**Hand-over after the customer visit: remote-controlled wall-climbing spider**

The customer is a toy brand that sells only online and wants a spider that drives over floors and straight up smooth indoor walls, worked by a hand-held remote. Children from four years up will use it. Plan for 200,000 sets a year.

What sells it is a short video: the legs must move as it goes, the eyes must glow, and the legs should look slim. What comes back is anything bent in the post or slipping off the wall on the first day. It must arrive fully assembled.

**Spider**
- At most 160 mm long, 210 mm wide and 50 mm high, legs included.
- Climbs at 0.15 m/s or more, and turns on the spot.
- Stays where it is on the wall when the child lets go of the buttons.
- At least 8 minutes of climbing on a charge.
- Built-in rechargeable supply, 3.7 V nominal, with no more than 6 W drawn while climbing. It charges from the customer's standard USB-C lead.
- A leg should take 10 N at its end without staying bent. Children will pick it up by the legs.

**Remote**
- At most 95 x 55 x 30 mm.
- Runs on two AAA cells (10.5 x 44.5 mm), which the customer already packs.
- Works from 6 m away, in the same room.

**Both**
- Spider and remote together, with cells, should weigh 145 g.
- EN 71-1 and EN IEC 62115 apply.
- Dry rooms only; painted walls, glass, doors and hard floors. Expect some dust and hair.

How it holds on, how it moves and what it is made of are open.

---

## What the wall asks for

Adding up the pieces, I estimate 108 g for the spider, so its weight is 1.06 N. On a wall, friction must carry that, and something must press the toy on. Everything that rubs adds drag, and 6 W has to pay for it all.

| Question | Taken | Set aside, and why |
|---|---|---|
| Holding on | Suction under a flat base | A propeller pushing toward the wall with 3.6 N. Even a 160 mm disc, the full length allowed, needs √(3.6³ / (2 × 1.2 × 0.020)) = 31 W. |
| Moving | Two hidden wheels | Walking legs. If the body lifts 1 mm, the gap round a 255 mm seal is 255 mm², more than the inlet's 141 mm², and the suction goes. |
| Reduction | Worm and spur stage | Spur gears only. They roll back when the motor is off. |
| Moving the legs | Cranks on the wheel axles | A motor of their own. It adds mass and current to a toy short of both. |
| Control | Infrared | Radio. It works out of sight, but a child steering a climber is looking at it. |

## Suction within 6 W

A soft skirt encloses about 45 x 90 mm, or 40 cm² with its round corners. At 900 Pa that gives 3.6 N.

A 32 mm radial impeller with nine backward-curved blades hangs 0.5 mm over the floor of the chassis. Its motor is 8.5 x 20 mm with 0.6 ohm. At 3.3 V and 1.2 A, 2.58 V are left to turn it, which at 0.89 mN m/A is about 27,500 rpm. The 900 Pa is an estimate to be tested.

Air enters through six openings within a 16 mm circle. The largest circle that fits in one is 4.5 mm, so a 5 mm rod cannot reach the blades from below. Air leaves downward between the chassis and the waist cover's apron.

The skirt's lip reaches the tyres' plane. The rigid base stands 1.6 mm off the wall and four glides 0.45 mm, so nose and tail do not bear together and lift the tyres.

## Grip and wheel torque

I estimate that skirt and glides take 0.7 N each, which leaves 2.2 N on the tyres.

- Grip, silicone at 0.9: 2.2 × 0.9 = 2.0 N.
- Demand, sliding parts at 0.4: 1.06 + 1.4 × 0.4 = 1.6 N.
- Torque per wheel: 0.8 N × 9 mm = 7.2 mN m.

Each wheel has its own 7 x 16.5 mm motor, so driving them opposite ways should turn the toy on the spot. The reduction is 22 × 22/8 = 60.5. The drive is rated at 8 mN m and peaks at 18, so the continuous margin is thin, and the leg links' friction comes out of it. That friction must be measured, and the torque summed again with the thicker legs. At 240 rpm an 18 mm tyre makes 0.23 m/s; I expect 0.17 m/s up a wall.

The worm has one start on a 6 mm pitch diameter. Its lead angle is atan(0.5/6) = 4.8°, which should hold the wheels when the motors stop.

The axle runs in the acetal gear case on a 2.8 mm journal near the wheel, and in the case's lid on 2.0 mm at its inner end.

## Legs that only pretend

The claws clear the wall by about 1.4 mm and carry nothing. Four eccentrics on each axle, with 1.7 mm throw, push four sliding links, and each link moves one leg's tail. Levers of 8 to 12.5 mm give swings of 12.0° to 7.7° each way. The eccentrics stand 135° apart, so neighbouring legs swing nearly opposite. The legs stop when the wheels stop.

Each leg turns on a steel pin held above by a lug and below by a pillar. There is no slip clutch: a knock goes into the slim thigh, which I expect to bend from about 5 N. Polypropylene bends rather than snaps. Thicker thighs would help, but the customer asked for slim ones. Still, to take 10 N with some to spare, they and the legs' roots must become 35% thicker and wider before release, cores included (5 × 1.35³ = 12.3), with 3.5 × 0.35 = 1.2 mm more room between lug and pillar. It has to be worked out where that height comes from, between the links below and the abdomen above, and whether the thicker legs still clear each other as they swing. Pins, lugs, links and gears must then be checked at that load; this adds weight.

## Pieces, materials, processes

At 200,000 sets a year every rigid plastic piece is injection moulded, which asks for thin even walls, draft and coring.

| Piece | Material | Process and what it asks |
|---|---|---|
| Chassis, waist cover | ABS | Moulded; the cover needs side slides for leg windows and wheel arches |
| Head, abdomen, back plate | ABS | Moulded; each colour is its own piece |
| Eye cluster | PC | Moulded clear red, eight lenses in one |
| Legs | PP | Moulded, cored from below |
| Gear cases, lids, worms, axle gears, links, wheels | Acetal | Moulded |
| Worm wheels, cranks, impeller | PA6 | Moulded; PA6 teeth and eccentrics run against acetal |
| Fan frame | PC-ABS | Moulded |
| Tyres | Silicone | Rubber moulded |
| Skirt | PVC film, 0.3 mm | Vacuum formed, trimmed, holes cut |
| Pivot pins, axles | Steel C10C, 23MnB4 | Cold headed and knurled |
| Remote shells, door, buttons | ABS | Moulded |
| Cell contacts, springs | Steel, nickel plated | Stamped; coiled |
| Circuit boards, cell tape | FR4, foam | Etched and reflowed; die cut |

Bought: three motors, a 250 mAh pouch cell with protection, slide switches, USB-C socket, receiver, tilt sensor, lamps, gear pins, keys, an infrared diode, the door's captive screw with its washer and insert, and 33 screws of one size, 1.7 x 6 mm.

## Remote

Two AAA cells lie under a board with six keys: four for driving and two for spinning. The door hooks in at one end. Its screw is held captive by a washer, so the compartment needs a tool and leaves no loose screw. Ribs beside the contacts let only a plus nub reach the plus plate.

## Keeping wires off the moving parts

The leads from nose and tail run along the middle line through three combs on the chassis, away from links and impeller. The fan's short pair goes straight to the main board, which has six plugs. The two eye lamps sit on the chassis behind the eyes, so no wire hangs on a shell. The receiver looks up through a window in the back plate.

## Assembly and opening

1. Cell, switches and socket go into the chassis.
2. The closed gear units, link stacks, fan unit, board and lamps follow, all from above.
3. The waist cover closes over them. The legs slide in and eight pins are pressed.
4. Head and abdomen are screwed on from above and below.
5. The skirt is stuck on last.

The abdomen comes off with four screws. The skirt's free lip covers the head's two lower screws, so reaching the cell means folding the lip down. I accept that for an unbroken seal.

## Check against the brief

| Target | Verdict |
|---|---|
| 160 x 210 x 50 mm | Met: 143 x 186 x 42 mm, at the widest points of the legs' swing |
| Remote 95 x 55 x 30 mm | Met: about 85 x 49 x 25 mm |
| 145 g together | Missed: estimated 108 + 55 = 163 g, and thicker thighs will add to that; legs, pins and links alone are 25 g. I see no cheap way to shed 18 g or more: can you take a heavier set? |
| 3.7 V, 6 W climbing | To be tested: 3.3 × 1.2 + 2 × 0.2 × 3.7 = 5.4 W, plus the lamps. With both wheels stalled the spider draws 2.4 A, 8.9 W, which can overheat the motors, so the board measures each wheel motor's current and cuts it off after half a second at 0.4 A, twice what climbing takes |
| 0.15 m/s up a wall | To be tested: 0.17 expected |
| Turns on the spot | To be tested: separate drives allow it, but skirt and glides drag |
| Stays put on the wall | To be tested, with greased gears. An empty cell would drop the spider on whoever is below, so at 3.4 V, 0.1 V above what the fan needs, the board takes over from the remote and, with a tilt sensor, turns the head down and drives to the floor. Whether it gets there in time must be tested from every heading |
| 8 minutes | To be tested: 250 mAh / 1.5 A = 10 minutes until the cell is empty. Climbing ends at 3.4 V, and 8 minutes take 200 mAh, so no more than 50 mAh may be left by then |
| 10 N on a leg | Missed: lasting bend from about 5 N |
| 6 m range | To be tested |
| Walls, glass, doors, hard floors; dust and hair | To be tested on each. Hair can pass the open inlet. If it jams the impeller, the fan motor can draw 3.3 / 0.6 = 5.5 A, which the board doesn't measure: a cut-off for the fan must be added, and a hair screen worked out with its loss of suction |
| USB-C, two AAA | Met: the socket has the USB-C mouth, 8.34 x 2.56 mm; the cell bay is 21.8 mm wide for 2 × 10.5 = 21.0, 10.8 high for 10.5, and 53.5 between contacts for 44.5 and a spring |
| Moving legs, arrives assembled | Met: legs swing at least 7.7° each way; every piece is fitted in the factory |
| Glowing eyes | To be tested on video: two lamps at 7 mA stand behind the large pair, and the six small lenses get only stray light |
| Slim legs | Open: the shins are up to 13.9 mm thick, and the thighs' 4.5 mm near the body becomes 4.5 × 1.35 = 6.1 mm. Is that still slim enough for you? |
| Nothing bent in the post | To be tested in its packing; the slim thighs are the weak point |
| EN 71-1, EN IEC 62115 | To be tested |
| 200,000 a year | Processes suit it; not costed |

Weak spots to watch are the 2.0 N of grip against 1.6 N, which dust on the tyres and heavier legs will eat into, and sharp inside corners in the shells, which mean more tool upkeep and can start cracks in a fall; that is a miss, and they must be rounded before release. How large a radius each corner can take, beside the posts, cups and plates that fit there, has to be worked out. So has the grip with the thicker legs' weight; if it falls short, the fan must pull harder within the 6 W. Neither the stronger legs nor the rounded corners are in the model yet: it still has the slim thighs and leg roots, the old room between lug and pillar and the sharp corners.

design.py (build123d, millimetres) builds the pieces and their assembly, and ends with product, the parts list, where each made piece names the folder of its shop programs. Part 1 of 3:

FILE: design.py
"""Wall-climbing toy spider with its infrared remote. The head points to -y, the spider's left is +x."""
import functools
import math

from build123d import *


WALL = 1.0
DRAFT = 1.0
SLOPE = math.tan(math.radians(DRAFT))
SIDES = (1, -1)  # left, right

# Thread-forming screws 1.7 x 6 and their bosses
SCREW_D, SCREW_L, SCREW_HEAD = 1.7, 6.0, 3.2
PILOT_D, CLEAR_D, BOSS_D, HEAD_ROOM_D = 1.35, 1.9, 3.8, 3.7
CUP_D, CUP_SEAT_Z, CUP_TOP_Z = 6.2, 3.5, 4.6

# Legs: four pivots a side in a row, each leg with its own set angle from +x
AXLE_Y = 5.0
PIVOT_X, PIVOT_PITCH = 31.5, 11.3
PIVOT_Y = [AXLE_Y + (k - 1.5) * PIVOT_PITCH for k in range(4)]
LEG_SET = (-48.5, -21.0, 2.0, 36.0)
HUB_D, HUB_Z0, HUB_Z1 = 6.4, 19.9, 23.4
NECK = [(0, 2.9), (3.6, 2.7), (6.5, 1.1)]  # the flat root runs out into the thigh: out from the pivot, half width
TAIL_W, TAIL_SLOT, TAIL_MOUTH, TAIL_PAST, TAIL_ROOF = 5.8, 2.8, 4.8, 1.6, 1.0  # forked tail
PIN_D, PIN_GRIP, PIN_PLAY, PIN_L, PIN_HEAD_D, PIN_HEAD_H = 1.8, 0.09, 0.12, 9.2, 2.9, 0.7
# Sections of a leg: out from the pivot, height, lean of the axis, thickness, width
COXA = [(1.6, 21.7, 0, 2.8, 4.6), (3.6, 21.7, 3, 3.2, 5.4), (6, 22.6, 18, 4.5, 5.5), (9.5, 24.2, 28, 5.2, 5.7), (12.5, 25.6, 42, 6.0, 6.2), (14, 26.2, 52, 7.4, 7.0)]
FEMUR = [(12.8, 25.8, 45, 3.8, 4.0), (15.5, 27.3, 40, 4.5, 4.7), (18, 28.8, 32, 5.2, 5.4), (21, 30.3, 26, 6.0, 6.2), (27.5, 32.9, 20, 6.3, 6.8), (35, 35.4, 15, 7.2, 7.8)]
KNEE_RING = [(33.6, 35.1, 12, 8.2, 8.5), (34.4, 35.3, 12, 9.3, 9.5), (35.8, 35.6, 12, 9.5, 9.7), (38.5, 36.1, 12, 7.6, 8.0)]
KNEE = [(38.9, 41.6, -76, 5.0, 4.6), (39.1, 41.0, -75, 8.4, 8.0), (39.5, 39.7, -74, 10.8, 10.6), (40.1, 37.9, -73, 12.2, 12.0), (40.7, 36.0, -72, 13.0, 12.6), (41.4, 34.1, -71, 12.8, 12.6), (42.3, 32.3, -70, 12.2, 12.2), (43.3, 30.4, -68, 10.6, 11.2)]
SHIN = [(43.8, 31.8, -68, 12.4, 12.4), (44.2, 30.9, -68, 13.9, 13.4), (44.9, 29.3, -68, 13.9, 13.6), (45.7, 27.6, -68, 13.4, 13.5), (46.6, 25.9, -69, 12.7, 13.2), (47.4, 24.1, -70, 11.8, 12.8), (48.4, 22.3, -71, 10.8, 12.0), (49.3, 20.7, -71, 9.6, 11.0)]
FOOT = [(49.5, 22.4, -73, 11.6, 12.4), (49.9, 21.4, -73, 13.2, 13.4), (50.4, 19.9, -73, 13.0, 13.4), (51.3, 18.0, -73, 11.6, 12.6), (52.3, 15.9, -73, 10.2, 11.4), (53.2, 13.9, -73, 8.9, 10.0), (54.1, 12.1, -73, 7.5, 8.5), (54.7, 10.7, -73, 6.4, 7.2)]
CLAW = [(54.1, 12.4, -73, 5.4, 6.2), (55.1, 9.6, -74, 5.8, 6.6), (56, 6.8, -72, 5.4, 5.9), (57.2, 4.5, -64, 4.5, 5.0), (59.1, 2.8, -52, 3.3, 4.0), (61.1, 2.0, -44, 1.7, 2.6)]
BRISTLE = 0.39
# Arches that core a leg from below: out, height of the roof, its rise, half width
LEG_CORES = [[(7.6, 24.5, 1.2, 1.2), (10, 25.9, 1.5, 1.5), (12, 26.5, 1.5, 1.6)],
             [(16.6, 28.8, 0.9, 0.9), (21, 31.6, 1.1, 1.1), (27, 33.8, 1.2, 1.2), (32, 35.6, 1.4, 1.4)],
             [(35.2, 38.9, 3.2, 2.8), (38, 40.1, 3.6, 3.6), (40.5, 40.7, 4.2, 4.2), (43, 40.2, 6.4, 4.4), (45, 37.6, 8, 4.4), (46.5, 32.0, 3.8, 4.4), (49.4, 31.8, 8, 4.4),
              (51, 28.6, 10, 4.1), (52, 22.8, 4, 3.6), (54.4, 22.2, 5, 2.2), (55.6, 17.0, 5, 1.3), (56.8, 8.5, 3, 0.8)]]
# The cored walls end in a blunt rim, about 1 wide, along this line: out, height
LEG_RIM = [(35.2, 32.7), (36.8, 32.8), (40.3, 30.4), (40.7, 28.2), (46.3, 21.4), (46.7, 19.2), (51.6, 13.8), (54.3, 10.6), (55.1, 6.6), (56.8, 3.2)]

# Leg links and their four-throw crank on the axle
LINK_T, LINK_PITCH, LINK_X0, GUIDE_PLAY = 1.4, 1.5, 19.0, 0.1
LINK_PLACE = (2, 0, 1, 3)  # of each leg's link, counted from the inside
LINK_X = [LINK_X0 + LINK_PITCH * n for n in LINK_PLACE]
THROW, THROW_STEP, CRANK_ANGLE, ECCENTRIC_D = 1.7, 135, 22.5, 7.2
LINK_Z0, LINK_Z1, LINK_HALF, TANG_D, TANG_Z = 15.3, 19.3, 14.2, 2.6, 22.1
KEEL_W, KEEL_H, CRANK_X = 0.6, 0.8, LINK_X0 - LINK_PITCH / 2
FORK_W, FORK_ROOT, FORK_TIP, FORK_Z0, FORK_Z1 = 7.4, 4.9, 1.9, 6.2, 14.6
FORK_LAND, FORK_BEVEL = 0.7, 0.7
GUIDE_Y, GUIDE_X0, KEEPER_Z = (AXLE_Y - PIVOT_PITCH, AXLE_Y + PIVOT_PITCH), 17.0, LINK_Z1 + 0.25

# Wheel drives: worm 1 : 22, spur stage 8 : 22, module 0.5
TYRE_D, RIM_D, WHEEL_W, WHEEL_X, RIM_RIDGE, TYRE_STRETCH = 18.0, 14.0, 4.0, 24.7, 0.5, 0.4
AXLE_Z, AXLE_D, JOURNAL_D, AXLE_X0, AXLE_L, AXLE_GRIP = TYRE_D / 2, 2.0, 2.8, 6.2, 22.5, 0.09
MODULE, WORM_WHEEL_TEETH, PINION_TEETH, GEAR_TEETH, TOOTH_SHIFT, FLANK = 0.5, 22, 8, 22, 0.35, 20
WORM_PITCH_D, WORM_L, WORM_THREAD, WORM_WHEEL_W = 6.0, 7.0, 0.77, 1.8
WORM_NECK_D, WORM_NECK_L = 3.0, 0.8
GATE_WELL_X, GATE_WELL_D, GATE_WELL_DEEP = 3.1, 1.6, 0.6
LAY_HUB_X, SPUR_X0, SPUR_X1 = 8.15, 12.3, 14.85
LAY_RISE = 2.1
LAY_Y = AXLE_Y - math.sqrt((MODULE * (PINION_TEETH + GEAR_TEETH) / 2) ** 2 - LAY_RISE ** 2)
LAY_Z = AXLE_Z + LAY_RISE
LAY_PIN_D, LAY_PIN_L, LAY_PIN_X = 1.5, 10.0, 6.6
MOTOR_X, MOTOR_D, MOTOR_L, MOTOR_SHAFT_D, MOTOR_SHAFT_L = 11.0, 7.0, 16.5, 0.8, 5.0
MOTOR_Z = LAY_Z + (MODULE * WORM_WHEEL_TEETH + WORM_PITCH_D) / 2
MOTOR_Y = LAY_Y - WORM_L / 2 - 1.2
SHAFT_GRIP, SHAFT_KNURL, MOTOR_GRIP = 0.02, 0.08, 0.08
CASE_HALF, CASE_RIM, EAR_D, EAR_T = 4.0, 1.2, 5.2, 1.8
CASE_SCREWS = [(-11.6, 13.1), (6.5, 19.0)]  # y, z
CASE_FEET, FOOT_Z, FOOT_T = [(19.3, -11.5), (12.9, 15.6)], 8.0, 1.2

# Suction fan. At 3.3 V and 1.2 A its motor (0.6 ohm, 0.89 mN m/A) turns 27,500 rpm with 0.95 mN m, and it draws about 900 Pa on the 40 cm2 inside
# the skirt: 3.6 N. Going up, skirt and glides take 0.7 N each and the tyres 2.2 N, which grip with 2 N where weight and drag ask 1.6.
FAN_Y, IMPELLER_D, BLADES, BLADE_H, INLET_D = 39.0, 32.0, 9, 5.0, 16.0
FAN_MOTOR_D, FAN_MOTOR_L, FAN_SHAFT_D, FAN_SHAFT_L = 8.5, 20.0, 1.0, 5.5
FAN_RING_D, FAN_PLATE_Z, FAN_TUBE_Z, FAN_GAP = 38.0, 10.6, 20.0, 0.5
FAN_EARS = [(22.5 * math.cos(math.radians(a)), FAN_Y + 22.5 * math.sin(math.radians(a))) for a in (20, 160, 270)]

# Chassis and what it carries
BASE_Z, BASE_T, RIM_Z = 1.6, 1.1, 5.6
FLOOR_Z = BASE_Z + BASE_T
BASE_OUTLINE = [(15.5, -38), (17, -28), (22, -24), (25.5, -13), (25.5, 25), (31.4, 29), (31.4, 50), (25, 61), (13, 69)]
SKIRT_OUTLINE, SKIRT_T, SKIRT_CORNER = [(23.6, -34.5), (23.6, 58)], 0.3, 10.0  # trimmed square outside its round lip
SKIRT_SECTION = [(0, 0.4), (1, 0), (1.4, 0), (7.7, BASE_Z - SKIRT_T)]  # the lip's underside: in from the outline, height
GLIDES, GLIDE_D, GLIDE_Z = [(side * x, y) for x, y in ((5, -21), (9.3, 61.5)) for side in SIDES], 4.0, 0.45  # nose and tail never bear together, even when suction has flattened the tyres and taken up the axles' play
SKIRT_HOLES = [(0, FAN_Y, INLET_D + 2), *((x, y, GLIDE_D + 0.2) for x, y in GLIDES[:2])]  # x, y, diameter
CELL_SIZE, CELL_Y, CELL_PLAY, TAPE_T = (27.0, 20.0, 7.0), -26.4, 0.3, 0.5  # a 702025 pouch with its protection board, whose leads leave at +x
LAMP_X, LAMP_Y, LAMP_Z, LAMP_D = 3.4, CELL_Y + CELL_SIZE[1] / 2 + CELL_PLAY + 1.1, 19.4, 3.0  # the lamps' flanges, behind the cradle's rear wall
WIRE_COMBS, WIRE_SLOT = [(-3, 10.5, 20), (60.6, 11.5, 18)], 1.9  # y, floor of the slot, top
BOARD_Z, BOARD_T = 21.0, 1.0
BOARD_OUTLINE = [(14, 9.5), (16.5, 12), (16.5, 25.5), (19, 28), (19, 47), (18, 48), (6, 48), (6, 35.5), (3.5, 33)]
BOARD_SCREWS, BOARD_HOLE_D, LEAD_HOLE_D, LEAD_PITCH = [(10, 29), (-10, 29)], 2.0, 0.9, 2.54
PLUGS = {"battery": (9.4, 14.6, 28), "eyes": (-9, 13.8, 26), "left motor": (13, 23.2, 26), "right motor": (-13, 23.2, 26), "tail": (12.5, 44.6, 26), "fan": (-12.4, 36, 28)}
RECEIVER_Z, WIRE_D, POWER_WIRE_D = 32.4, 0.6, 0.8
TILT_SIZE, TILT_Y = (2, 2, 1), 26.0  # the tilt sensor, on the board's middle line
SWITCH_X, SWITCH_Y, SWITCH_SIZE, SWITCH_TRAVEL, SWITCH_PITCH = 15.5, 60.5, (8.5, 3.7, 3.5), 2.0, 2.5  # SS12D00
SWITCH_KEEPERS = [(15.6, 61.5), (19.2, 60.0)]
SOCKET_Y, SOCKET_SIZE, SOCKET_EAR_X, SOCKET_EAR_Z = 64.3, (8.9, 3.2), 7.2, 8.2  # USB type C receptacle

# Waist cover
DECK_Z, DECK_HALF, DECK_Y0, DECK_Y1 = 26.2, 26.4, -17.5, 34.5
LUG_W, LUG_Z, LEG_WINDOW_W = 5.0, 23.6, 8.8
PILLAR_R, PILLAR_CAP, TYRE_ROOM = 2.7, 3.0, 0.8
DECK_FOLDS = [[(15.4, -0.6), (19.6, 0.4), (24.6, 0.6)], [(19.6, -2.8), (22.4, -2), (25.8, -1.9)], [(22.6, 2.8), (24.2, 3.2), (25.8, 3.2)]]
LINTEL_X, LINTEL_Y = 23.2, (-16.3, 33.0)  # the beam behind all four lugs
SADDLE = [(25.1, -8), (25.1, 52), (19, 59.5), (10, 63.6)]  # the arched back of the cover
SHOULDER_Z, APRON_Z, BAND_Z = HUB_Z0, 5.5, 13.0
APRON_LOW = [(31.2, -30), (31.4, 19), (39.5, 25.5), (37, 45), (30, 60), (16, 71.5)]
APRON_HIGH = [(30.4, -30), (30.4, 21), (30.8, 27), (28, 44), (22, 55), (12, 64)]
COVER_POSTS = [(side * x, y) for x, y in ((27.6, PIVOT_Y[0]), (28, 31.4)) for side in SIDES]

# Domes: y of the crown, z of the widest line, z of the crown, then (reach, fullness) to the side, front and rear
ABDOMEN = (36.0, 4.0, 41.2, (37.5, 2.1), (41.0, 3.0), (38.0, 1.9))
SKULL = (-18.0, 3.0, 32.0, (24.0, 3.0), (23.5, 2.8), (15.5, 2.9))

# Abdomen
ABDOMEN_Z, ARCH_Y = 11.0, 34.5
BACK_WINDOW = [(0, 4.8), (8.6, 12.5), (8.8, 20.2), (6, 21.2), (7.2, 25.8), (14.5, 32.5), (14.3, 37.6), (12.2, 38.2), (6.4, 34.4), (6.2, 40), (11.8, 43.5), (16.6, 46), (11.5, 51.8), (0, 55)]
SIDE_WINDOWS = [[(14.3, 15.3), (24.2, 23.6), (24.5, 30), (23.3, 36), (19.3, 35), (19.2, 26.2), (14.1, 20.1)], [(13, 57.2), (20, 49.5), (22, 51.6), (15, 59.4)]]
CLAW_PLATES = [[(5, 20.6), (9, 21.2), (14.6, 20.2), (19.8, 26), (19.9, 35.6), (13.5, 36.6), (13.5, 33), (6, 26)], [(5.5, 33), (12.3, 37.5), (16.5, 39.5), (19, 46.5), (16, 46.8), (5.5, 41)]]
BROW_PLATE = [(0, 0), (5.4, 1), (7.2, 6), (5.5, 9), (7.4, 13.5), (0, 13.5)]
BROW_BORDER = [(0, -1), (10, 2), (11.6, 14), (8.4, 17), (0, 17)]
CLAW_FACET = [(9.3, 21.6), (13.8, 20.8), (18.4, 26.4), (15.8, 28.4), (10.8, 25.1)]
FLANK_PLATE = [(30.5, 39), (45, 36.5), (45, 56), (26, 52)]
FLANK_RIBS = [[(31.2 - 0.7 * k, 40.2 + 2.2 * k), (40, 43.2 + 2.2 * k), (40, 44.5 + 2.2 * k), (30.8 - 0.7 * k, 41.4 + 2.2 * k)] for k in range(5)]
BAND_OUTLINE, BAND_TOP = [(5, -4.4), (11.5, -1.2), (12.6, 1.6), (20, 4.5), (20, 12)], 30.2
CLASP_LOW, CLASP_HIGH, CLASP_Z = [(6, -4.9), (7.4, 0.5), (4.4, 6)], [(3, -2.8), (3.6, 0.5), (1.8, 3)], 33.6
ABDOMEN_BOSS, SHELL_BOSS_D, ABDOMEN_BOSS_Z, BOSS_FOOT_Z, BOSS_SEAT_Z = (21.0, 7.0), 6.2, 33.2, 29.5, 30.6
RIM_HOSE = [(23.6, 10, 28.6), (27.4, 14.6, 28.6), (29.8, 19.4, 28.6), (30.6, 24, 28.8)]
RIM_WEB = [(19, 9), (23.2, 10.2), (27, 14.8), (29.4, 19.6), (30.2, 24.2), (29, 30), (19, 30)]
SHOULDER = [(17, 10, 26.4), (20.6, 15.5, 28.4), (23.6, 21.5, 29.4), (25.6, 28, 29), (26.6, 33.5, 26.6), (27.4, 38, 21.6), (27.2, 42, 16)]
TAIL_PLATES = [(55.5, 66, 7.5, 34.6, 31.6), (62, 77.5, 6.5, 26.5, 24)]  # y from, y to, half width, z of the crest from, z to
ABDOMEN_POSTS = [(27.5, 45.8), (-27.5, 45.8)]
TAIL_RIB_Y, TAIL_RIB_T = 64.0, 0.9  # over the waist cover's switch keepers
BACK_OUTLINE = [(1.5, 2.8), (10.5, 11.3), (11.9, 21), (16.4, 29.5), (16.6, 39), (18.6, 46), (13, 53.6), (0, 57)]
BACK_TIP_Y = BACK_OUTLINE[0][1] + 0.5  # the front tip stands back to leave room for its gate
BACK_PEGS, PEG_D, PEG_DEEP, PEG_ROOM = [(9.6, 24.4), (10.2, 40)], 2.0, 4.2, 0.2
WINDOW_Y, WINDOW_W, BACK_FACE = 14.7, 3.5, 0.55
SPINE = (9.8, 20.5, 25, 29.5, 34, 38.5, 43, 47.5, 51)
PEBBLES = [(4.2, 11.5), (6.6, 13.6), (4.2, 15), (6.8, 16.6), (4.4, 18.2), (4.5, 23), (5, 26), (5.2, 29), (7.8, 29.2), (5, 32), (8, 32.2), (10.7, 31.6), (12.8, 33.6),
           (10.6, 34.6), (4.4, 36.4), (4.4, 39.4), (5, 42.4), (7.8, 43.6), (5, 45.4), (10.6, 45.4), (13.4, 46.6), (7.8, 46.8), (5, 48.6), (10.8, 48.6), (7.8, 50), (4.6, 51.6)]

# Head
HEAD_Z, HEAD_BACK_Y = 4.0, -18.0
HEAD_BOSS_Y, HEAD_BOSS_Z = -10.6, 33.4
EYES = [(4.4, 19.4, 4.7), (9.6, 19.4, 3.0), (13.2, 21.2, 3.0), (12.9, 17.2, 3.0)]  # x, z, diameter
LARGE_EYE_ROOM, SMALL_EYE_ROOM = 0.1, 0.2  # of a hole over its eye's diameter: the large pair centres the cluster, the small ones pass clear
EYE_PLATE_Y, EYE_PLATE_T = -30.6, 1.2
GILLS = ((0.16, 0.46), (0.37, 0.58), (0.58, 0.7), (0.79, 0.82))  # place along the cheek, height up it
GILL_PANEL, GILL_SILL, GILL_FRAME = [(15, -50), (40, -50), (40, -28.6), (21, -21), (15, -21)], 7.0, 0.8
FANG_RIVET = (8.8, -42, 13.7)
CHEEK_LOW = [(14, -37.5), (21.8, -36.2), (32.4, -24.4), (33.6, -21.6), (33.6, -16)]
CHEEK_HIGH, CHEEK_TOP = [(10, -24), (15, -25), (23.6, -20.6), (24.8, -18.6), (24.8, -14)], 24.5
COLLAR = [(18.4, -32, 12.6), (20.2, -27, 17.6), (21.8, -21.5, 22.4), (22, -15.8, 26.6), (18.6, -11, 28.4), (12, -8.8, 28.6), (5, -9.8, 28.6)]
COLLAR_SEAMS = (0.4, 0.52, 0.64)
WRINKLES = [[(1.6, -36.6), (2.4, -36.4), (3.2, -31), (2.6, -31)], [(9.5, -35.6), (10, -36), (15, -32.4), (14.8, -32)], [(16, -30.4), (16.6, -30.6), (19.4, -24), (18.9, -24)]]
CROWN_PLATE = [(0, -24.5), (3, -24.5), (6, -30.3), (5.8, -33.3), (7.3, -35), (12, -31.8), (14.2, -30.8), (17.3, -23.5), (13.5, -16.3), (8.6, -13.2), (4, -16), (0, -20.8)]
NAPE_PLATE = [(0, -22), (15, -20.5), (26, -14), (26, 0), (0, 0)]
NAPE_STEP, CROWN_STUDS = [(13, -20.4), (19.4, -19.4), (21, -15), (13, -15)], [(7.2, -34.2), (11.6, -31.2)]
CROWN_HOSE = [(11.3, -22), (14.6, -23.6), (13.6, -27), (10.6, -29.8), (8.6, -32.8)]
FANG_HOSE = [(17.6, -43.2, 10.4), (18.9, -39.8, 12.8), (19.2, -36.6, 14.6), (18.7, -33.6, 15.6)]
FANG = [(4.8, -56.2), (6.4, -56.2), (15.4, -52), (16.2, -49.8), (18.2, -48.6), (20.4, -48.4), (22.2, -39), (21.5, -32), (5.2, -36), (5.2, -46)]
FANG_FACE, FANG_TOP = ((8.5, -40.3, 15), (0.33, -0.66, 1)), 15.2  # a point on the sloping face, its normal
FANG_PLATE = [(5.7, -55.6), (15, -52.3), (15.8, -49.6), (18, -48.2), (20, -48), (21.6, -39.4), (17, -36.2), (14.2, -37.8), (13.8, -39.5), (11.4, -40.6), (9.4, -39.4), (6.6, -40.2), (5.7, -42.3)]
PALP = [(3.5, 3.1, 8.6), (7.5, 2.9, 7.8), (10.5, 2.5, 6.0), (12.6, 1.9, 3.9), (13.8, 1.0, 1.8)]  # z, half width, half length
PALP_CORE = [(3, 1.8, 6.8), (7.5, 1.6, 6), (11, 1.0, 3.6)]
HEAD_POSTS = [(18.2, -22), (-18.2, -22)]

# Remote, about its own middle
REMOTE_AT, REMOTE_TURN = (-119.0, -105.0), 43
REMOTE_OUTLINE = [(0, 20.5), (10, 21.5), (20, 23), (30, 19.5), (38, 7), (42.2, -8), (41, -19.5), (33, -25), (21, -22.5), (10, -20), (0, -19.4)]
REMOTE_FACE = [(0, 18.5), (10, 19.4), (20, 20.5), (28.5, 17), (35.4, 6), (39, -7.5), (38.2, -17.6), (32, -21.6), (21, -18), (10, -14.8), (0, -14.2)]
REMOTE_WALL, SEAM_Z, SEAM_GAP, REMOTE_H, PANEL_H, PANEL_SIZE, LIP_H = 1.3, 10.0, 0.3, 23.0, 0.7, (68, 26), 1.4
LARGE_D, SMALL_D, BUTTON_TOP, KEY_TRAVEL = 9.6, 5.6, 25.4, 0.25
LARGE_BUTTONS = [(-20.5, 6, 90), (-20.5, -6, 270), (10.5, 0, 180), (22.5, 0, 0)]  # x, y, way of the arrow
SMALL_BUTTONS = [(-7, -8, 180), (3, -8, 0)]
# Inside the remote: two AAA cells (IEC R03, 10.5 x 44.5) under a board with 6 x 6 keys
BAY_X, BAY_Y, BAY_HALF, BAY_ROOF, DOOR_LAP = 27.1, 0.5, 10.9, 12.1, 1.2
AAA_L, AAA_Y, AAA_Z = 44.3, 5.35, 6.7
DOOR_SCREW_X, DOOR_CUP_D, DOOR_CUP_Z, DOOR_FLOOR = 32.2, 6.4, 2.9, 1.1
DOOR_SCREW_D, DOOR_SCREW_L, DOOR_SCREW_HEAD, WAIST_D, WAIST_L, WASHER_D, WASHER_T = 2.0, 6.0, 4.0, 1.5, 2.4, 4.0, 0.2  # captive M2 screw and its retaining washer
INSERT_D, INSERT_L, INSERT_Z = 3.0, 3.0, DOOR_CUP_Z + 0.8
BUTTON_PLAY, BUTTON_EYE, BUTTON_PIN_D = 0.4, 1.8, 1.1
KEY_BOARD_Z, KEY_BOARD_T, KEY_SIZE, KEY_H, PLUNGER_D = 14.7, 1.2, (6, 6, 3.5), 7.5, 3.5
KEY_BOARD_OUTLINE = [(30, -8), (26, -14.2), (-26, -14.2), (-30, -8), (-30, 12.6), (-6, 12.6), (-4, 16), (4, 16), (6, 12.6), (30, 12.6)]
KEY_BOARD_SCREWS = [(-11.5, 1), (17, 9), (17, -10)]
REMOTE_POSTS = [(32.5, -16), (-32.5, -16), (21, 16.6), (-21, 16.6)]
CONTACT_X, CONTACT_T, CONTACT_W, CONTACT_NECK, CONTACT_TIP, CONTACT_Z = 26.9, 0.3, 5.0, 3.0, 2.2, 3.8
CONTACT_FACE = CONTACT_X - CONTACT_T / 2
SPRING_D, SPRING_WIRE, SPRING_COILS, SPRING_FREE, SPRING_L = 4.0, 0.4, 8, 14.5, 2 * CONTACT_FACE - AAA_L  # 3.6 N, and 2.9 N on the shortest cell
NUB_ROOM, CELL_TRAVEL = 0.6, 1.6  # only a plus nub reaches between the ribs to its plate; the minus end meets its ribs long before the spring is solid
CONTACT_SLOT, EMITTER_Y = (3.5, 1.0), 14.2


def sin(degrees):
    return math.sin(math.radians(degrees))


def cos(degrees):
    return math.cos(math.radians(degrees))


def both(half):
    """A whole outline from its left half."""
    return [*half, *[(-x, y) for x, y in reversed(half) if x]]


def flipped(points, side):
    return [(side * p[0], *p[1:]) for p in points]


def inset(points, by):
    """A polygon with every edge moved inward."""
    turn = math.copysign(1, sum(a[0] * b[1] - a[1] * b[0] for a, b in zip(points, points[1:] + points[:1])))
    out = []
    for a, b, c in zip(points[-1:] + points[:-1], points, points[1:] + points[:1]):
        u, v = (Vector(b) - Vector(a)).normalized(), (Vector(c) - Vector(b)).normalized()
        step = Vector(-u.Y - v.Y, u.X + v.X) * (turn * by / (1 + u.dot(v)))
        out.append((b[0] + step.X, b[1] + step.Y))
    return out


def tapered(low, z0, high, z1):
    return Solid.make_loft([Wire.make_polygon([(x, y, z) for x, y in points]) for points, z in ((low, z0), (high, z1))], ruled=True)


def prism(points, z0, z1, draft=0):
    """An upright prism on the polygon at z0, which narrows toward z1 by the draft."""
    if draft:
        return tapered(points, z0, inset(points, abs(z1 - z0) * math.tan(math.radians(draft))), z1)
    return Solid.extrude(Face(Wire.make_polygon([(x, y, z0) for x, y in points])), (0, 0, z1 - z0))


def rectangle(x0, x1, y0, y1):
    return [(x0, y0), (x1, y0), (x1, y1), (x0, y1)]


def slab(x0, x1, y0, y1, z0, z1):
    return prism(rectangle(x0, x1, y0, y1), z0, z1)


def rib(x0, x1, y0, y1, root, tip, draft=0.6):
    """A drafted rib, sized at its tip."""
    return prism(rectangle(x0, x1, y0, y1), tip, root, -draft)


def rod(start, way, length, d, end_d=None):
    plane = Plane(start, z_dir=way)
    return Solid.make_cone(d / 2, end_d / 2, length, plane) if end_d else Solid.make_cylinder(d / 2, length, plane)


def post(x, y, root, tip, d, draft=0.8):
    """A drafted post or core pin along z, sized at its tip."""
    length = abs(tip - root)
    return rod((x, y, tip), (0, 0, root - tip), length, d, d + 2 * length * math.tan(math.radians(draft)) if draft else None)


def bore(x, y, z0, z1, d):
    return post(x, y, z0, z1, d, 0)


def lead_in(at, way, d, size=0.3):
    """The chamfer at the mouth of a hole that runs from at along way."""
    return rod(Vector(at) - Vector(way) * 0.1, way, size + 0.2, d + 2 * size + 0.2, d - 0.2)


def pilot(x, y, mouth, way, depth=5.6):
    return [post(x, y, mouth - way * 0.1, mouth + way * depth, PILOT_D - 0.07, 0.7), lead_in((x, y, mouth), (0, 0, way), PILOT_D, 0.2)]


def bead(at, r, depth, turn=0):
    """A ball with a drafted foot under it, so that it leaves the mould upward."""
    rim, foot = (r * cos(8), 0, r * sin(8)), (r * cos(8) + depth * math.tan(math.radians(8)), 0, r * sin(8) - depth)
    corners = [rim, foot, (0, 0, foot[2]), (0, 0, r)]
    edges = [Edge.make_three_point_arc((0, 0, r), (r * cos(50), 0, r * sin(50)), rim), *(Edge.make_line(a, b) for a, b in zip(corners, corners[1:]))]
    return Solid.revolve(Face(Wire(edges)), 360, Axis.Z).moved(Location(at, (0, 0, turn)))


def hose(path, r, ribs, depth):
    """A ribbed hose: a row of beads along a curve."""
    curve = Edge.make_spline([Vector(p) for p in path])
    steps = [k / (ribs - 1) for k in range(ribs)]
    return [bead(curve @ t, r, depth + t, math.degrees(math.atan2((curve % t).Y, (curve % t).X)) + 90) for t in steps]


def arch(centre, across, up, half, rise, drop, draft=2):
    """A round-topped outline whose sides spread by the draft down to drop below its centre."""
    centre, across, up = Vector(centre), Vector(across), Vector(up)
    spread = math.tan(math.radians(draft))
    top = [centre + across * (half * cos(a)) + up * (rise * sin(a)) for a in range(0, 181, 30)]
    feet = [centre + across * (s * (half + drop * spread)) - up * drop for s in (-1, 1)]
    crown = Edge.make_spline(top, [up - across * spread, -up - across * spread], parameters=[k * (half + rise) * math.pi / 12 for k in range(7)], scale=False)
    return Wire([crown, Edge.make_line(top[-1], feet[0]), Edge.make_line(*feet), Edge.make_line(feet[1], top[0])])


def ridge(path, half, rise, drop, steps=tuple(k / 11 for k in range(12))):
    """A rounded ridge along a curve, or along part of it."""
    curve = Edge.make_spline([Vector(p) for p in path])
    return Solid.make_loft([arch(curve @ t, Vector((curve % t).Y, -(curve % t).X).normalized(), (0, 0, 1), half, rise, drop, 4) for t in steps])


def dome_plan(sizes, z, deep=0):
    """Half width, front and rear of a dome at a height, deep under its skin."""
    crown_y, z0, top, *reaches = sizes
    h = (z - z0) / (top - deep - z0)
    half, front, rear = ((reach - deep) * (1 - h ** n) ** (1 / n) for reach, n in reaches)
    return half, crown_y - front, crown_y + rear


def dome_z(sizes, x, y, deep=0):
    """The height of a dome over a point."""
    low, high = sizes[1], sizes[2] - deep
    for _ in range(30):
        z = (low + high) / 2
        half, front, rear = dome_plan(sizes, z, deep)
        low, high = (z, high) if math.hypot(x / half, (2 * y - front - rear) / (rear - front)) < 1 else (low, z)
    return z


def dome_front(sizes, x, z, deep=0):
    half, front, rear = dome_plan(sizes, z, deep)
    return (front + rear) / 2 - (rear - front) / 2 * math.sqrt(1 - (x / half) ** 2)


@functools.cache
def dome(sizes, deep=0):
    """A dome lofted through its plans, from 5 to 6.5 over its widest line."""
    z0, top = sizes[1], sizes[2] - deep
    plans = []
    for h in (0.17, 0.33, 0.49, 0.63, 0.75, 0.85, 0.92, 0.965, 0.988, 0.998):
        z = z0 + h * (top - z0)
        plans.append((z, *dome_plan(sizes, z, deep)))
    z, half, front, rear = plans[0]
    plans.insert(0, (z - 6, half + 0.3, front - 0.3, rear + 0.3))
    rings = [[Vector(half * sin(a), (front + rear) / 2 + (rear - front) / 2 * cos(a), z) for a in range(10, 370, 30)] for z, half, front, rear in plans]
    return Solid.make_loft([Wire([Edge.make_spline(ring, periodic=True, parameters=list(range(13)))]) for ring in rings])


def relief(sizes, outline, height, draft=0):
    """An armour plate that stands proud of a dome."""
    return dome(sizes, -height) & prism(outline, sizes[1] + 4, sizes[2] + 3, draft)


def across(profile, x0=-70, x1=70):
    """A prism along x on a polygon of (y, z)."""
    return Solid.extrude(Face(Wire.make_polygon([(x0, y, z) for y, z in profile])), (x1 - x0, 0, 0))


def turned(profile):
    """A body of revolution about z on a polygon of (radius, z)."""
    return Solid.revolve(Face(Wire.make_polygon([(r, 0, z) for r, z in profile])), 360, Axis.Z)


def pair(shapes):
    """Left-hand shapes and their mirror images."""
    return [*shapes, *(shape.mirror(Plane.YZ) for shape in shapes)]


def hanging_post(x, y, root, tip=CUP_TOP_Z):
    """A post that takes a screw from below."""
    return post(x, y, root, tip, BOSS_D).cut(*pilot(x, y, tip, 1), lead_out((x, y, tip), (0, 0, 1), BOSS_D))


def standing_post(x, y, root, tip, depth=5.6):
    return post(x, y, root, tip, BOSS_D).cut(*pilot(x, y, tip, -1, depth))


def lead_out(at, way, d, size=0.3):
    """What a chamfer takes off the end of a pin that runs from at along way."""
    ring = turned([(d / 2 - size - 0.1, -0.1), (d / 2 + 0.3, -0.1), (d / 2 + 0.3, size + 0.3)])
    return ring.moved(Location(Plane(at, z_dir=way)))


def leg_ring(k, r, z, lean, thick, wide, bristle):
    """A section of a leg; bristles are staggered ripples, lower at the parting line, that fade out on the cored side."""
    centre, out = Vector(r, 0, z), Vector(-sin(lean), 0, cos(lean))
    count = 64 if bristle else 16
    points = []
    for a in ((i + 0.5) * 360 / count + 200 // (360 / count) * 360 / count for i in range(count)):
        ripple = bristle * max(0, min(1, 0.42 + 1.3 * abs(sin(a)), 1 + 2.2 * cos(a))) * (0.75 * cos(16 * a) * cos(62 * k + 100 * cos(3 * a)) + 0.35 * cos(11 * a) * sin(41 * k))
        points.append(centre + out * ((thick / 2 + ripple) * cos(a)) + Vector(0, (wide / 2 + ripple) * sin(a), 0))
    return Wire([Edge.make_spline(points, periodic=True, parameters=list(range(count + 1)))])


def leg_segment(rows, bristle=0):
    if bristle:  # a further section between each two carries the ripples
        ends = [[2 * p - q for p, q in zip(rows[a], rows[b])] for a, b in ((0, 1), (-1, -2))]
        padded = [ends[0], *rows, ends[1]]
        middles = [[(9 * (b + c) - a - d) / 16 for a, b, c, d in zip(*padded[k:k + 4])] for k in range(len(rows) - 1)]
        rows = [*(row for two in zip(rows, middles) for row in two), rows[-1]]
    return Solid.make_loft([leg_ring(k, *row, bristle * min(1, 0.02 + 0.33 * min(k, len(rows) - 1 - k))) for k, row in enumerate(rows)])


def leg_core(rows):
    """The steel that cores a leg out from below."""
    leans = [DRAFT, *[0] * (len(rows) - 2), -DRAFT]
    return Solid.make_loft([arch((r, 0, roof - rise), (0, 1, 0), (sin(lean), 0, cos(lean)), half, rise, roof - rise + 15, 0.7) for (r, roof, rise, half), lean in zip(rows, leans)], ruled=True)


def leg_cores():
    """The arches, and the shoulder of that steel, which forms the rim."""
    side = [*LEG_RIM, (LEG_RIM[-1][0] + 0.3, -15), (LEG_RIM[0][0] - 0.8, -15)]
    return [*(leg_core(rows) for rows in LEG_CORES), Solid.extrude(Face(Wire.make_polygon([(r, -8, z) for r, z in side])), (0, 16, 0))]


@functools.cache
def leg_skin():
    with BuildPart() as skin:
        add(leg_segment(COXA))
        for rows, bristle in ((FEMUR, 0), (KNEE_RING, 0), (KNEE, BRISTLE), (SHIN, BRISTLE), (FOOT, BRISTLE), (CLAW, 0)):
            add(leg_segment(rows, bristle), clean=False)
    return skin.part


@functools.cache
def leg_limb():
    with BuildPart() as limb:
        add(leg_skin(), clean=False)
        for core in leg_cores():
            add(core, mode=Mode.SUBTRACT, clean=False)
    return limb.part


def tail_turn(number, side):
    return Rot(0, 0, 180 - side * LEG_SET[number])


def tail_hollows(number, side):
    """Under a tail: the fork, whose mouth finds the tang anywhere in its stroke, and dots that tell the leg's number and side."""
    lever, slot = PIVOT_X - LINK_X[number], TAIL_SLOT / 2
    half = [(lever - 1.7, 0.5), (lever - 1.3, slot - 0.3), (lever - 0.6, slot), (lever + 0.4, slot), (lever + TAIL_PAST, TAIL_MOUTH / 2), (lever + TAIL_PAST + 0.3, TAIL_MOUTH / 2)]
    fork = prism([(x, -y) for x, y in half] + half[::-1], HUB_Z0 - 1, HUB_Z1 - TAIL_ROOF)
    dots = [bore(2.4 + 1.1 * k, side * 1.2, HUB_Z0 - 1, HUB_Z0 + 0.25, 0.7) for k in range(number + 1)]
    return [hollow.moved(tail_turn(number, side)) for hollow in (fork, *dots)]


def leg_root(number, side):
    """The hub with its flat neck, and the tail with its two rails, turned by the leg's set angle. A roof ties the fork's prongs."""
    lever = PIVOT_X - LINK_X[number]
    with BuildPart() as root:
        add(rod((0, 0, HUB_Z0), (0, 0, 1), HUB_Z1 - HUB_Z0, HUB_D, HUB_D - 0.08))
        add(prism([(x, -y) for x, y in NECK] + NECK[::-1], HUB_Z0, HUB_Z1, 0.7))
        with Locations(tail_turn(number, side)):
            add(prism(rectangle(0, lever + TAIL_PAST, -TAIL_W / 2, TAIL_W / 2), HUB_Z0, HUB_Z1, 0.7))
            add(slab(HUB_D / 2 - 0.6, lever - 2, 1.2 - TAIL_W / 2, TAIL_W / 2 - 1.2, HUB_Z1 - 0.4, HUB_Z1), mode=Mode.SUBTRACT)
        add(tail_hollows(number, side), mode=Mode.SUBTRACT)
        add([bore(0, 0, HUB_Z1 + 1, HUB_Z0 - 1, PIN_D - PIN_GRIP), lead_in((0, 0, HUB_Z1), (0, 0, -1), PIN_D - PIN_GRIP)], mode=Mode.SUBTRACT)
    return root.part


def make_leg(number, side):
    """A leg along +x of its pivot. It carries no load in use; from 5 N on the claw its slim thigh bends, before the root, the lugs or the link."""
    with BuildPart() as leg:
        add(leg_limb(), clean=False)
        add(leg_root(number, side), clean=False)
    return leg.part


def make_pivot_pin():
    """Knurled where it is pressed into the leg, until its head meets the lug. It turns in that lug and in the pillar below."""
    with BuildPart() as pin:
        with BuildSketch(Plane.XZ):
            Polygon(*pivot_pin_profile(), align=None)
        revolve(axis=Axis.Z)
    return pin.part


def pivot_pin_profile():
    r, head = PIN_D / 2, PIN_HEAD_D / 2
    return [(0, -PIN_L), (r - 0.3, -PIN_L), (r, 0.4 - PIN_L), (r, 0), (head, 0), (head, PIN_HEAD_H - 0.3), (head - 0.3, PIN_HEAD_H), (0, PIN_HEAD_H)]


def tail_plate(y0, y1, half, z0, z1, deep=0):
    """A gabled plate of the tail, whose sides and ends spread toward the foot."""
    def gable(y, crest, w, lean):
        half = [(0, crest - 1.2 * deep), (w - deep, crest - 0.6 * w - 0.6 * deep), (w - deep + 0.05 * (crest - 5), 5)]
        return Wire.make_polygon([(x, y + lean * (crest - z), z) for x, z in both(half)])

    return Solid.make_loft([gable(y0 + deep, z0, half, -0.05), gable(y1 - deep, z1, half * 0.65, 0.05)], ruled=True)


def shell_boss(x, y, root, top):
    boss = post(x, y, root, top, SHELL_BOSS_D, 1.5)
    return boss.fillet(0.9, [boss.edges().sort_by(Axis.Z)[-1]])


def shell_boss_hole(x, y):
    return [post(x, y, 37, BOSS_SEAT_Z, HEAD_ROOM_D), bore(x, y, BOSS_FOOT_Z - 0.5, BOSS_SEAT_Z + 0.5, CLEAR_D)]


def shell_boss_socket(x, y):
    return post(x, y, 22, BOSS_FOOT_Z, BOSS_D + 0.2)


def abdomen_skin():
    """The abdomen's outside with its armour, windows and screw holes."""
    x, y = ABDOMEN_BOSS
    with BuildPart() as skin:
        add(dome(ABDOMEN))
        add(relief(ABDOMEN, both(BROW_BORDER), 0.25), clean=False)
        add(relief(ABDOMEN, both(BROW_PLATE), 0.5), clean=False)
        add(prism(both(BAND_OUTLINE), DECK_Z - 1, BAND_TOP, 4), clean=False)
        add(tapered(both(CLASP_LOW), DECK_Z - 1, both(CLASP_HIGH), CLASP_Z), clean=False)
        for side in SIDES:
            for outline in CLAW_PLATES:
                add(relief(ABDOMEN, flipped(outline, side), 0.5), clean=False)
            add(relief(ABDOMEN, flipped(CLAW_FACET, side), 0.8), clean=False)
            add(relief(ABDOMEN, flipped(FLANK_PLATE, side), 0.5, 0.7), clean=False)
            add([relief(ABDOMEN, flipped(outline, side), 1, 0.7) for outline in FLANK_RIBS], clean=False)
            add(Solid.make_loft([arch(at, (1, 0, 0), (0, 0, 1), 5.4, 3.6, 7, 4) for at in flipped(SHOULDER, side)]), clean=False)
            add(shell_boss(side * x, y, DECK_Z - 1, ABDOMEN_BOSS_Z), clean=False)
            add(prism(flipped(RIM_WEB, side), DECK_Z - 1, 29.3, 3), clean=False)
            add(hose(flipped(RIM_HOSE, side), 2.0, 8, 4), clean=False)
        for plate in TAIL_PLATES:
            add(tail_plate(*plate), clean=False)
        windows = [both(BACK_WINDOW), *(flipped(window, side) for window in SIDE_WINDOWS for side in SIDES)]
        add([prism(window, 21, 50) for window in windows], mode=Mode.SUBTRACT, clean=False)
        add([bore(0, -0.6, 35, CLASP_Z - 0.5, 2.2), *shell_boss_hole(x, y), *shell_boss_hole(-x, y)], mode=Mode.SUBTRACT, clean=False)
    return skin.part


def abdomen_rooms():
    """Its hollow, and what it leaves open below and for the waist and legs."""
    x, y = ABDOMEN_BOSS
    arch_profile = [(-30, 0), (ARCH_Y + 2, 0), (ARCH_Y + 0.6, DECK_Z - 2), (ARCH_Y - 1.5, DECK_Z + 1), (ARCH_Y - 16, DECK_Z + 1), (ARCH_Y - 19, DECK_Z), (-30, DECK_Z)]
    clasp = tapered(inset(both(CLASP_LOW), 1.5), DECK_Z - 1, inset(both(CLASP_HIGH), 0.7), CLASP_Z - 1.7)
    return [dome(ABDOMEN, WALL), clasp, *(tail_plate(*plate, 1.1 * WALL) for plate in TAIL_PLATES), slab(-70, 70, -30, 100, -20, ABDOMEN_Z), across(arch_profile), shell_boss_socket(x, y), shell_boss_socket(-x, y)]


def abdomen_inside():
    """Screw posts, the pegs that take the back plate, and the ribs that hold the waist cover's tail down over the switches."""
    posts = [hanging_post(x, y, 30) & dome(ABDOMEN, WALL / 2) for x, y in ABDOMEN_POSTS]
    pegs = [bore(x, y, dome_z(ABDOMEN, x, y) - 0.4, dome_z(ABDOMEN, x, y) - PEG_DEEP, PEG_D) for x, y in BACK_PEGS + flipped(BACK_PEGS, -1)]
    ribs = [rib(x - TAIL_RIB_T / 2, x + TAIL_RIB_T / 2, TAIL_RIB_Y, 75, 30, BAND_Z) & dome(ABDOMEN, WALL / 2) for x in (side * SWITCH_KEEPERS[0][0] for side in SIDES)]
    return posts + pegs + ribs


def shell(skin, rooms, inside):
    with BuildPart() as piece:
        add(skin, clean=False)
        for room in rooms:
            add(room, mode=Mode.SUBTRACT, clean=False)
        add(inside, clean=False)
    return piece.part


def make_abdomen():
    return shell(abdomen_skin(), abdomen_rooms(), abdomen_inside())

def back_plate_skin():
    """The scaly back, which lies under the abdomen and rises into its large window."""
    def scale_at(x, y, r, proud):
        return Solid.make_sphere(r).moved(Pos(x, y, dome_z(ABDOMEN, x, y, BACK_FACE) + proud - r) * Rot(0, 90, 0))

    with BuildPart() as skin:
        add(dome(ABDOMEN, WALL + 0.05) & prism(both(BACK_OUTLINE), 25, 50))
        add(slab(-5, 5, 0, BACK_TIP_Y, 25, 50), mode=Mode.SUBTRACT)
        add(dome(ABDOMEN, BACK_FACE) & prism(inset(both(BACK_WINDOW), 0.15), 26, 50), clean=False)
        add([scale_at(0, y, 6, 0.7) & prism(inset(both(BACK_WINDOW), 0.35), 20, 50) for y in SPINE], clean=False)
        add([scale_at(x, y, 1.6, 0.35) for x, y in PEBBLES + flipped(PEBBLES, -1)], clean=False)
    return skin.part


def back_plate_holes():
    window = slab(-WINDOW_W / 2, WINDOW_W / 2, WINDOW_Y - WINDOW_W / 2, WINDOW_Y + WINDOW_W / 2, 30, 45)
    return [window.fillet(0.8, window.edges().filter_by(Axis.Z)), *(bore(x, y, 30, 45, PEG_D + PEG_ROOM) for x, y in BACK_PEGS + flipped(BACK_PEGS, -1))]


def back_plate_inside():
    """Sockets for the abdomen's pegs."""
    return [bore(x, y, 45, dome_z(ABDOMEN, x, y) - PEG_DEEP, PEG_D + 1.9) & dome(ABDOMEN, 1.5 * WALL) for x, y in BACK_PEGS + flipped(BACK_PEGS, -1)]


def make_back_plate():
    with BuildPart() as plate:
        add(shell(back_plate_skin(), [dome(ABDOMEN, 2 * WALL + 0.05)], back_plate_inside()), clean=False)
        add(back_plate_holes(), mode=Mode.SUBTRACT, clean=False)
    return plate.part


def cheeks(deep=0):
    return tapered(inset(both(CHEEK_LOW), deep * 1.15), HEAD_Z - 0.5 - deep / 10, inset(both(CHEEK_HIGH), deep * 1.15), CHEEK_TOP - deep)


def gill(u, top):
    """A rib up the left cheek, whose lower end drops straight into it; u runs from front to rear."""
    low, high = (Vector(*edge[1], z) * (1 - u) + Vector(*edge[2], z) * u for edge, z in ((CHEEK_LOW, HEAD_Z - 0.5), (CHEEK_HIGH, CHEEK_TOP)))
    out = Vector(cos(42), -sin(42))
    return Solid.make_loft([arch(low + (high - low) * v + out * (proud - 1.1), (-out.Y, out.X, 0), out, 1.1, 1.1, 1.5) for v, proud in ((0.08, -0.2), (0.24, 0.9), (top, 0.9))], ruled=True)


def gill_frame():
    """The raised sill and rear border of the left cheek's ribbed panel."""
    border = cheeks(-GILL_FRAME) & prism([(21.4, -40), (40, -40), (40, -15), (23.4, -15), (23.4, -24)], HEAD_Z - 1, CHEEK_TOP - 1.5)
    return border.cut(prism(GILL_PANEL, GILL_SILL, 30))


def fang_scoop(deep):
    return Solid.make_loft([Wire.make_circle(r + 1.3 * deep, Plane((0.5, y, z))) for y, z, r in ((-49.5, 2, 3.5), (-54, 18, 14))], ruled=True)


def fang(deep=0):
    """The left fang: a blade that slopes down to its point, scooped along its inner edge."""
    face = Plane(FANG_FACE[0], z_dir=FANG_FACE[1]).offset(-deep)
    blade = prism(inset(FANG[1:], deep) if deep else FANG, HEAD_Z - 1 - deep, FANG_TOP - deep, 2).split(face, Keep.BOTTOM)
    return blade.cut(fang_scoop(deep))


def fang_plate():
    """The armour on the left fang's face, with a peak over the rivet and another under the hose."""
    face = Plane(FANG_FACE[0], z_dir=FANG_FACE[1])
    return prism(FANG_PLATE, HEAD_Z + 0.5, FANG_TOP + 3).split(face.offset(0.4), Keep.BOTTOM).split(face.offset(-0.8)).cut(fang_scoop(0.1))


def palp(rows):
    """The left bulge beside the mouth."""
    return Solid.make_loft([Wire([Edge.make_ellipse(half, long, Plane((3.6 + (z - 3) * 0.03, -44.2 + (z - 3) * 0.12, z)))]) for z, half, long in rows])


def eye_holes(y0=-30.5, length=12):
    return [rod((x, y0, z), (0, -1, 0), length, d + (LARGE_EYE_ROOM if d > 4 else SMALL_EYE_ROOM)) for x, z, d in EYES + flipped(EYES, -1)]


def head_skin():
    """The head's outside, before the eye holes."""
    collar_seams = [ridge(COLLAR, 3.55, 2, 7, (t, t + 0.015)) for t in COLLAR_SEAMS]
    studs = [bead((x, y, dome_z(SKULL, x, y, -0.8) - 0.9), 1.1, 2) for x, y in CROWN_STUDS]
    with BuildPart() as skin:
        add(dome(SKULL))
        add(relief(SKULL, both(NAPE_PLATE), 0.35) & slab(-30, 30, -40, 5, 22, 40), clean=False)
        add(relief(SKULL, both(CROWN_PLATE), 0.8), clean=False)
        add([relief(SKULL, flipped(wrinkle, side), 0.25) for wrinkle in WRINKLES for side in SIDES], clean=False)
        add(cheeks(), clean=False)
        add(pair([gill_frame()]), clean=False)
        add(pair([prism(NAPE_STEP, 22, 27.3, 3)]), clean=False)
        add(prism(both([(x, y) for x, y, _ in COLLAR[3:]]), 24, 27.6, 3), clean=False)
        add(shell_boss(0, HEAD_BOSS_Y, 26, HEAD_BOSS_Z), clean=False)
        add(pair([gill(u, top) for u, top in GILLS]), clean=False)
        for shapes in ([ridge(COLLAR, 3.3, 1.7, 7)], collar_seams, [fang()], [fang_plate()], [palp(PALP)], [bead(FANG_RIVET, 1.3, 2)], studs):
            add(pair(shapes), clean=False)
        add(pair(hose(FANG_HOSE, 1.7, 8, 2.4)), clean=False)
        add(pair(hose([(x, y, dome_z(SKULL, x, y, -0.8) + 0.1) for x, y in CROWN_HOSE], 1.6, 11, 3)), clean=False)
        add(shell_boss_hole(0, HEAD_BOSS_Y), mode=Mode.SUBTRACT, clean=False)
    return skin.part


def head_rooms():
    """Its hollow, and what it leaves open below and for the waist."""
    y = HEAD_BACK_Y
    opening = [(y - 8, -5), (30, -5), (30, DECK_Z), (y, DECK_Z), (y - 1.2, 9), (y - 2.4, 6), (y - 5.6, HEAD_Z - 0.3)]
    return [dome(SKULL, WALL), cheeks(WALL), *pair([fang(1.2 * WALL), palp(PALP_CORE)]), slab(-70, 70, -100, 30, -20, HEAD_Z), across(opening), shell_boss_socket(0, HEAD_BOSS_Y)]


def head_inside():
    """Screw posts, and the floor of the boss at the nape."""
    floor = post(0, HEAD_BOSS_Y, BOSS_SEAT_Z + 0.4, BOSS_FOOT_Z, SHELL_BOSS_D - 0.4).cut(*shell_boss_hole(0, HEAD_BOSS_Y))
    return [floor, *(hanging_post(x, y, 30) & dome(SKULL, WALL / 2) for x, y in HEAD_POSTS)]


def make_head():
    return shell(head_skin(), [*head_rooms(), eye_holes()], head_inside())


def eye(x, z, d):
    """One lens with its stem, which passes through the face; only the large pair is glued there."""
    r, length = d / 2 - 0.05, EYE_PLATE_Y - dome_front(SKULL, x, z) - d * 0.02
    tip, seat, spread = length + r * 0.8, length - 2.8, 0.09 if d > 4 else 0.02
    side = [(r - 0.02, 0, length), (r + 0.01, 0, seat), (r + 0.01 + (seat + 0.5) * spread, 0, -0.5), (0, 0, -0.5), (0, 0, tip)]
    edges = [Edge.make_three_point_arc(side[-1], (r * 0.68, 0, length + r * 0.55), side[0]), *(Edge.make_line(a, b) for a, b in zip(side, side[1:]))]
    return Solid.revolve(Face(Wire(edges)), 360, Axis.Z).moved(Pos(x, EYE_PLATE_Y, z) * Rot(90, 0, 0))


def make_eye_cluster():
    with BuildPart() as cluster:
        with BuildSketch(Plane.XZ.offset(-EYE_PLATE_Y)):
            with Locations((0, 19.2)):
                RectangleRounded(30.4, 7.6, 2)
        extrude(amount=-EYE_PLATE_T)
        add([eye(*each) for each in EYES + flipped(EYES, -1)])
        x, z, _ = EYES[0]
        for side in SIDES:  # wells that core the large lenses and gather the lamps' light
            mouth = (side * x, EYE_PLATE_Y + EYE_PLATE_T, z)
            add(rod(mouth, (0, -1, 0), 7, 3.1, 2.4), mode=Mode.SUBTRACT)
    return cluster.part


def pillar(y, r, z0, z1, back):
    """A rounded pillar on the left pivot at y, which widens a little toward its foot and back into the apron."""
    def plan(r, z):
        ends = [(PIVOT_X + r * sin(10), y + way * r * cos(10), z) for way in SIDES]
        roots = [(back, y + way * (r / cos(10) + (PIVOT_X - back) * math.tan(math.radians(10))), z) for way in SIDES]
        corners = [ends[1], roots[1], roots[0], ends[0]]
        return Wire([Edge.make_three_point_arc(ends[0], (PIVOT_X + r, y, z), ends[1]), *(Edge.make_line(a, b) for a, b in zip(corners, corners[1:]))])

    return Solid.make_loft([plan(r + (z1 - z0) * SLOPE, z0), plan(r, z1)], ruled=True)


def cover_skin():
    """The waist cover's outside: apron, deck, lugs and the pillars under them, and the arched back that shows through the abdomen's side windows."""
    with BuildPart() as skin:
        add(tapered(both(APRON_LOW), APRON_Z, both(APRON_HIGH), SHOULDER_Z))
        add(slab(-3, 3, APRON_LOW[-1][1] - 1.5, APRON_LOW[-1][1] + 0.2, APRON_Z, APRON_Z + 1.2))  # land for the gate
        add(rib(-DECK_HALF, DECK_HALF, -30, DECK_Y1 + 2, 15, DECK_Z))
        add(across([(-40, 0), (DECK_Y0 - 0.4, 0), (DECK_Y0, 30), (-40, 30)]), mode=Mode.SUBTRACT)
        add(across([(DECK_Y1 + 0.3, BAND_Z), (80, BAND_Z), (80, 30), (DECK_Y1, 30)]), mode=Mode.SUBTRACT)
        with BuildSketch(Plane.XY.offset(LUG_Z)):
            with Locations([(side * (PIVOT_X - 1.5), y) for side in SIDES for y in PIVOT_Y]):
                SlotCenterToCenter(3, LUG_W)
            with Locations([(side * (DECK_HALF + 1.5), y) for side in SIDES for y in PIVOT_Y]):
                Rectangle(4, LUG_W)
        extrude(amount=DECK_Z - LUG_Z)
        add(pair([pillar(y, PILLAR_R, APRON_Z, HUB_Z0, PIVOT_X - 2.6) for y in PIVOT_Y]))
        add(pair([ridge([(x, y, DECK_Z - 0.2) for x, y in fold], 0.9, 0.5, 0.3) for fold in DECK_FOLDS]), clean=False)
        add(dome(ABDOMEN, WALL + 0.15) & prism(both(SADDLE), DECK_Z - 2, 50, 0.7), clean=False)
        add([dome(ABDOMEN, 0.5) & prism(inset(flipped(SIDE_WINDOWS[0], side), 0.2), DECK_Z + 1, 50) for side in SIDES], clean=False)
        add(prism(inset(both(BACK_OUTLINE), -0.3), DECK_Z + 1, 50), mode=Mode.SUBTRACT, clean=False)
        x, y = ABDOMEN_BOSS
        for at in ((x, y), (-x, y), (0, HEAD_BOSS_Y)):
            add(post(*at, DECK_Z - 0.5, BOSS_FOOT_Z, BOSS_D), clean=False)
            add(pilot(*at, BOSS_FOOT_Z, -1), mode=Mode.SUBTRACT, clean=False)
        windows = [slab(DECK_HALF - 2, DECK_HALF + 1, y - LEG_WINDOW_W / 2, y + LEG_WINDOW_W / 2, SHOULDER_Z, LUG_Z) for y in PIVOT_Y]
        wheel_arch = across([(AXLE_Y - 10.5, 4), (AXLE_Y + 10.5, 4), (AXLE_Y + 9.5, 10.5), (AXLE_Y - 9.5, 10.5)], 28, 36)
        pin_holes = [hole for y in PIVOT_Y for hole in (bore(PIVOT_X, y, LUG_Z, DECK_Z, PIN_D + PIN_PLAY), lead_in((PIVOT_X, y, DECK_Z), (0, 0, -1), PIN_D + PIN_PLAY, 0.12))]
        add(pair([*windows, wheel_arch, *pin_holes]), mode=Mode.SUBTRACT, clean=False)
    return skin.part


def cover_rooms():
    """Its hollow, which leaves the apron's front wall and the walls from the beams up to the arched back, and the room in the pillars and over the tyres."""
    apron = tapered(inset(both(APRON_LOW), 1.2 * WALL), APRON_Z - 0.1, inset(both(APRON_HIGH), 1.1 * WALL), SHOULDER_Z - 1.2 * WALL)
    front_walls = pair([rib(DECK_HALF - WALL + 0.3, 40, -40, DECK_Y0 + 0.7, SHOULDER_Z, APRON_Z - 1)])
    saddle = inset(both(SADDLE), -0.1)
    waist = rib(WALL - DECK_HALF, DECK_HALF - WALL, -28, DECK_Y1 + 4, 10, DECK_Z - WALL)
    side_walls = pair([rib(LINTEL_X, 40, *LINTEL_Y, 45, LUG_Z)])
    back = (dome(ABDOMEN, 2 * WALL + 0.15) & prism(inset(saddle, 0.05), DECK_Z - 1.5, 50)).cut(*side_walls)
    pillars = [hollow for y in PIVOT_Y for hollow in (pillar(y, PILLAR_R - WALL, APRON_Z - 0.5, HUB_Z0 - PILLAR_CAP, PIVOT_X - 3), bore(PIVOT_X, y, 10, HUB_Z0, PIN_D + PIN_PLAY))]
    tyre = rod((WHEEL_X - 0.5, AXLE_Y, AXLE_Z), (1, 0, 0), WHEEL_W + 1, TYRE_D + 2 * TYRE_ROOM)
    return [apron.cut(*front_walls), waist, prism(saddle, DECK_Z - WALL, 10, -0.6), back, *pair([*pillars, tyre]), slab(-70, 70, -60, 100, -20, APRON_Z)]


def cover_inside():
    """Screw posts, the beams behind the lugs, and the ribs that keep the links and the switches down."""
    middle = post(0, HEAD_BOSS_Y, DECK_Z - 0.5, BOSS_FOOT_Z - SCREW_L - 0.6, BOSS_D).cut(*pilot(0, HEAD_BOSS_Y, BOSS_FOOT_Z, -1))
    ribs = [rib(GUIDE_X0, DECK_HALF - 0.5, y - 0.6, y + 0.6, DECK_Z - 0.5, KEEPER_Z) for y in GUIDE_Y]
    ribs.append(rib(GUIDE_X0 - 0.07, DECK_HALF - 1, GUIDE_Y[1] - 0.67, GUIDE_Y[1] + 0.67, 36, DECK_Z - 1) & dome(ABDOMEN, 1.6 * WALL))
    ribs.append(rib(LINTEL_X, DECK_HALF - 0.5, *LINTEL_Y, DECK_Z - 0.5, LUG_Z))
    apron = tapered(inset(both(APRON_LOW), 0.6 * WALL), APRON_Z, inset(both(APRON_HIGH), 0.5 * WALL), SHOULDER_Z - 0.6 * WALL)
    ribs += [rib(x - 0.5, x + 0.5, y, 75, BAND_Z, FLOOR_Z + SWITCH_SIZE[2] + 0.2) & apron for x, y in SWITCH_KEEPERS]
    return [middle, *(hanging_post(x, y, SHOULDER_Z - 0.5) for x, y in COVER_POSTS), *pair(ribs)]


def make_waist_cover():
    return shell(cover_skin(), cover_rooms(), cover_inside())


def eccentric(number):
    """Where a leg's eccentric stands on the crank."""
    angle = CRANK_ANGLE + number * THROW_STEP
    return -THROW * sin(angle), THROW * cos(angle)
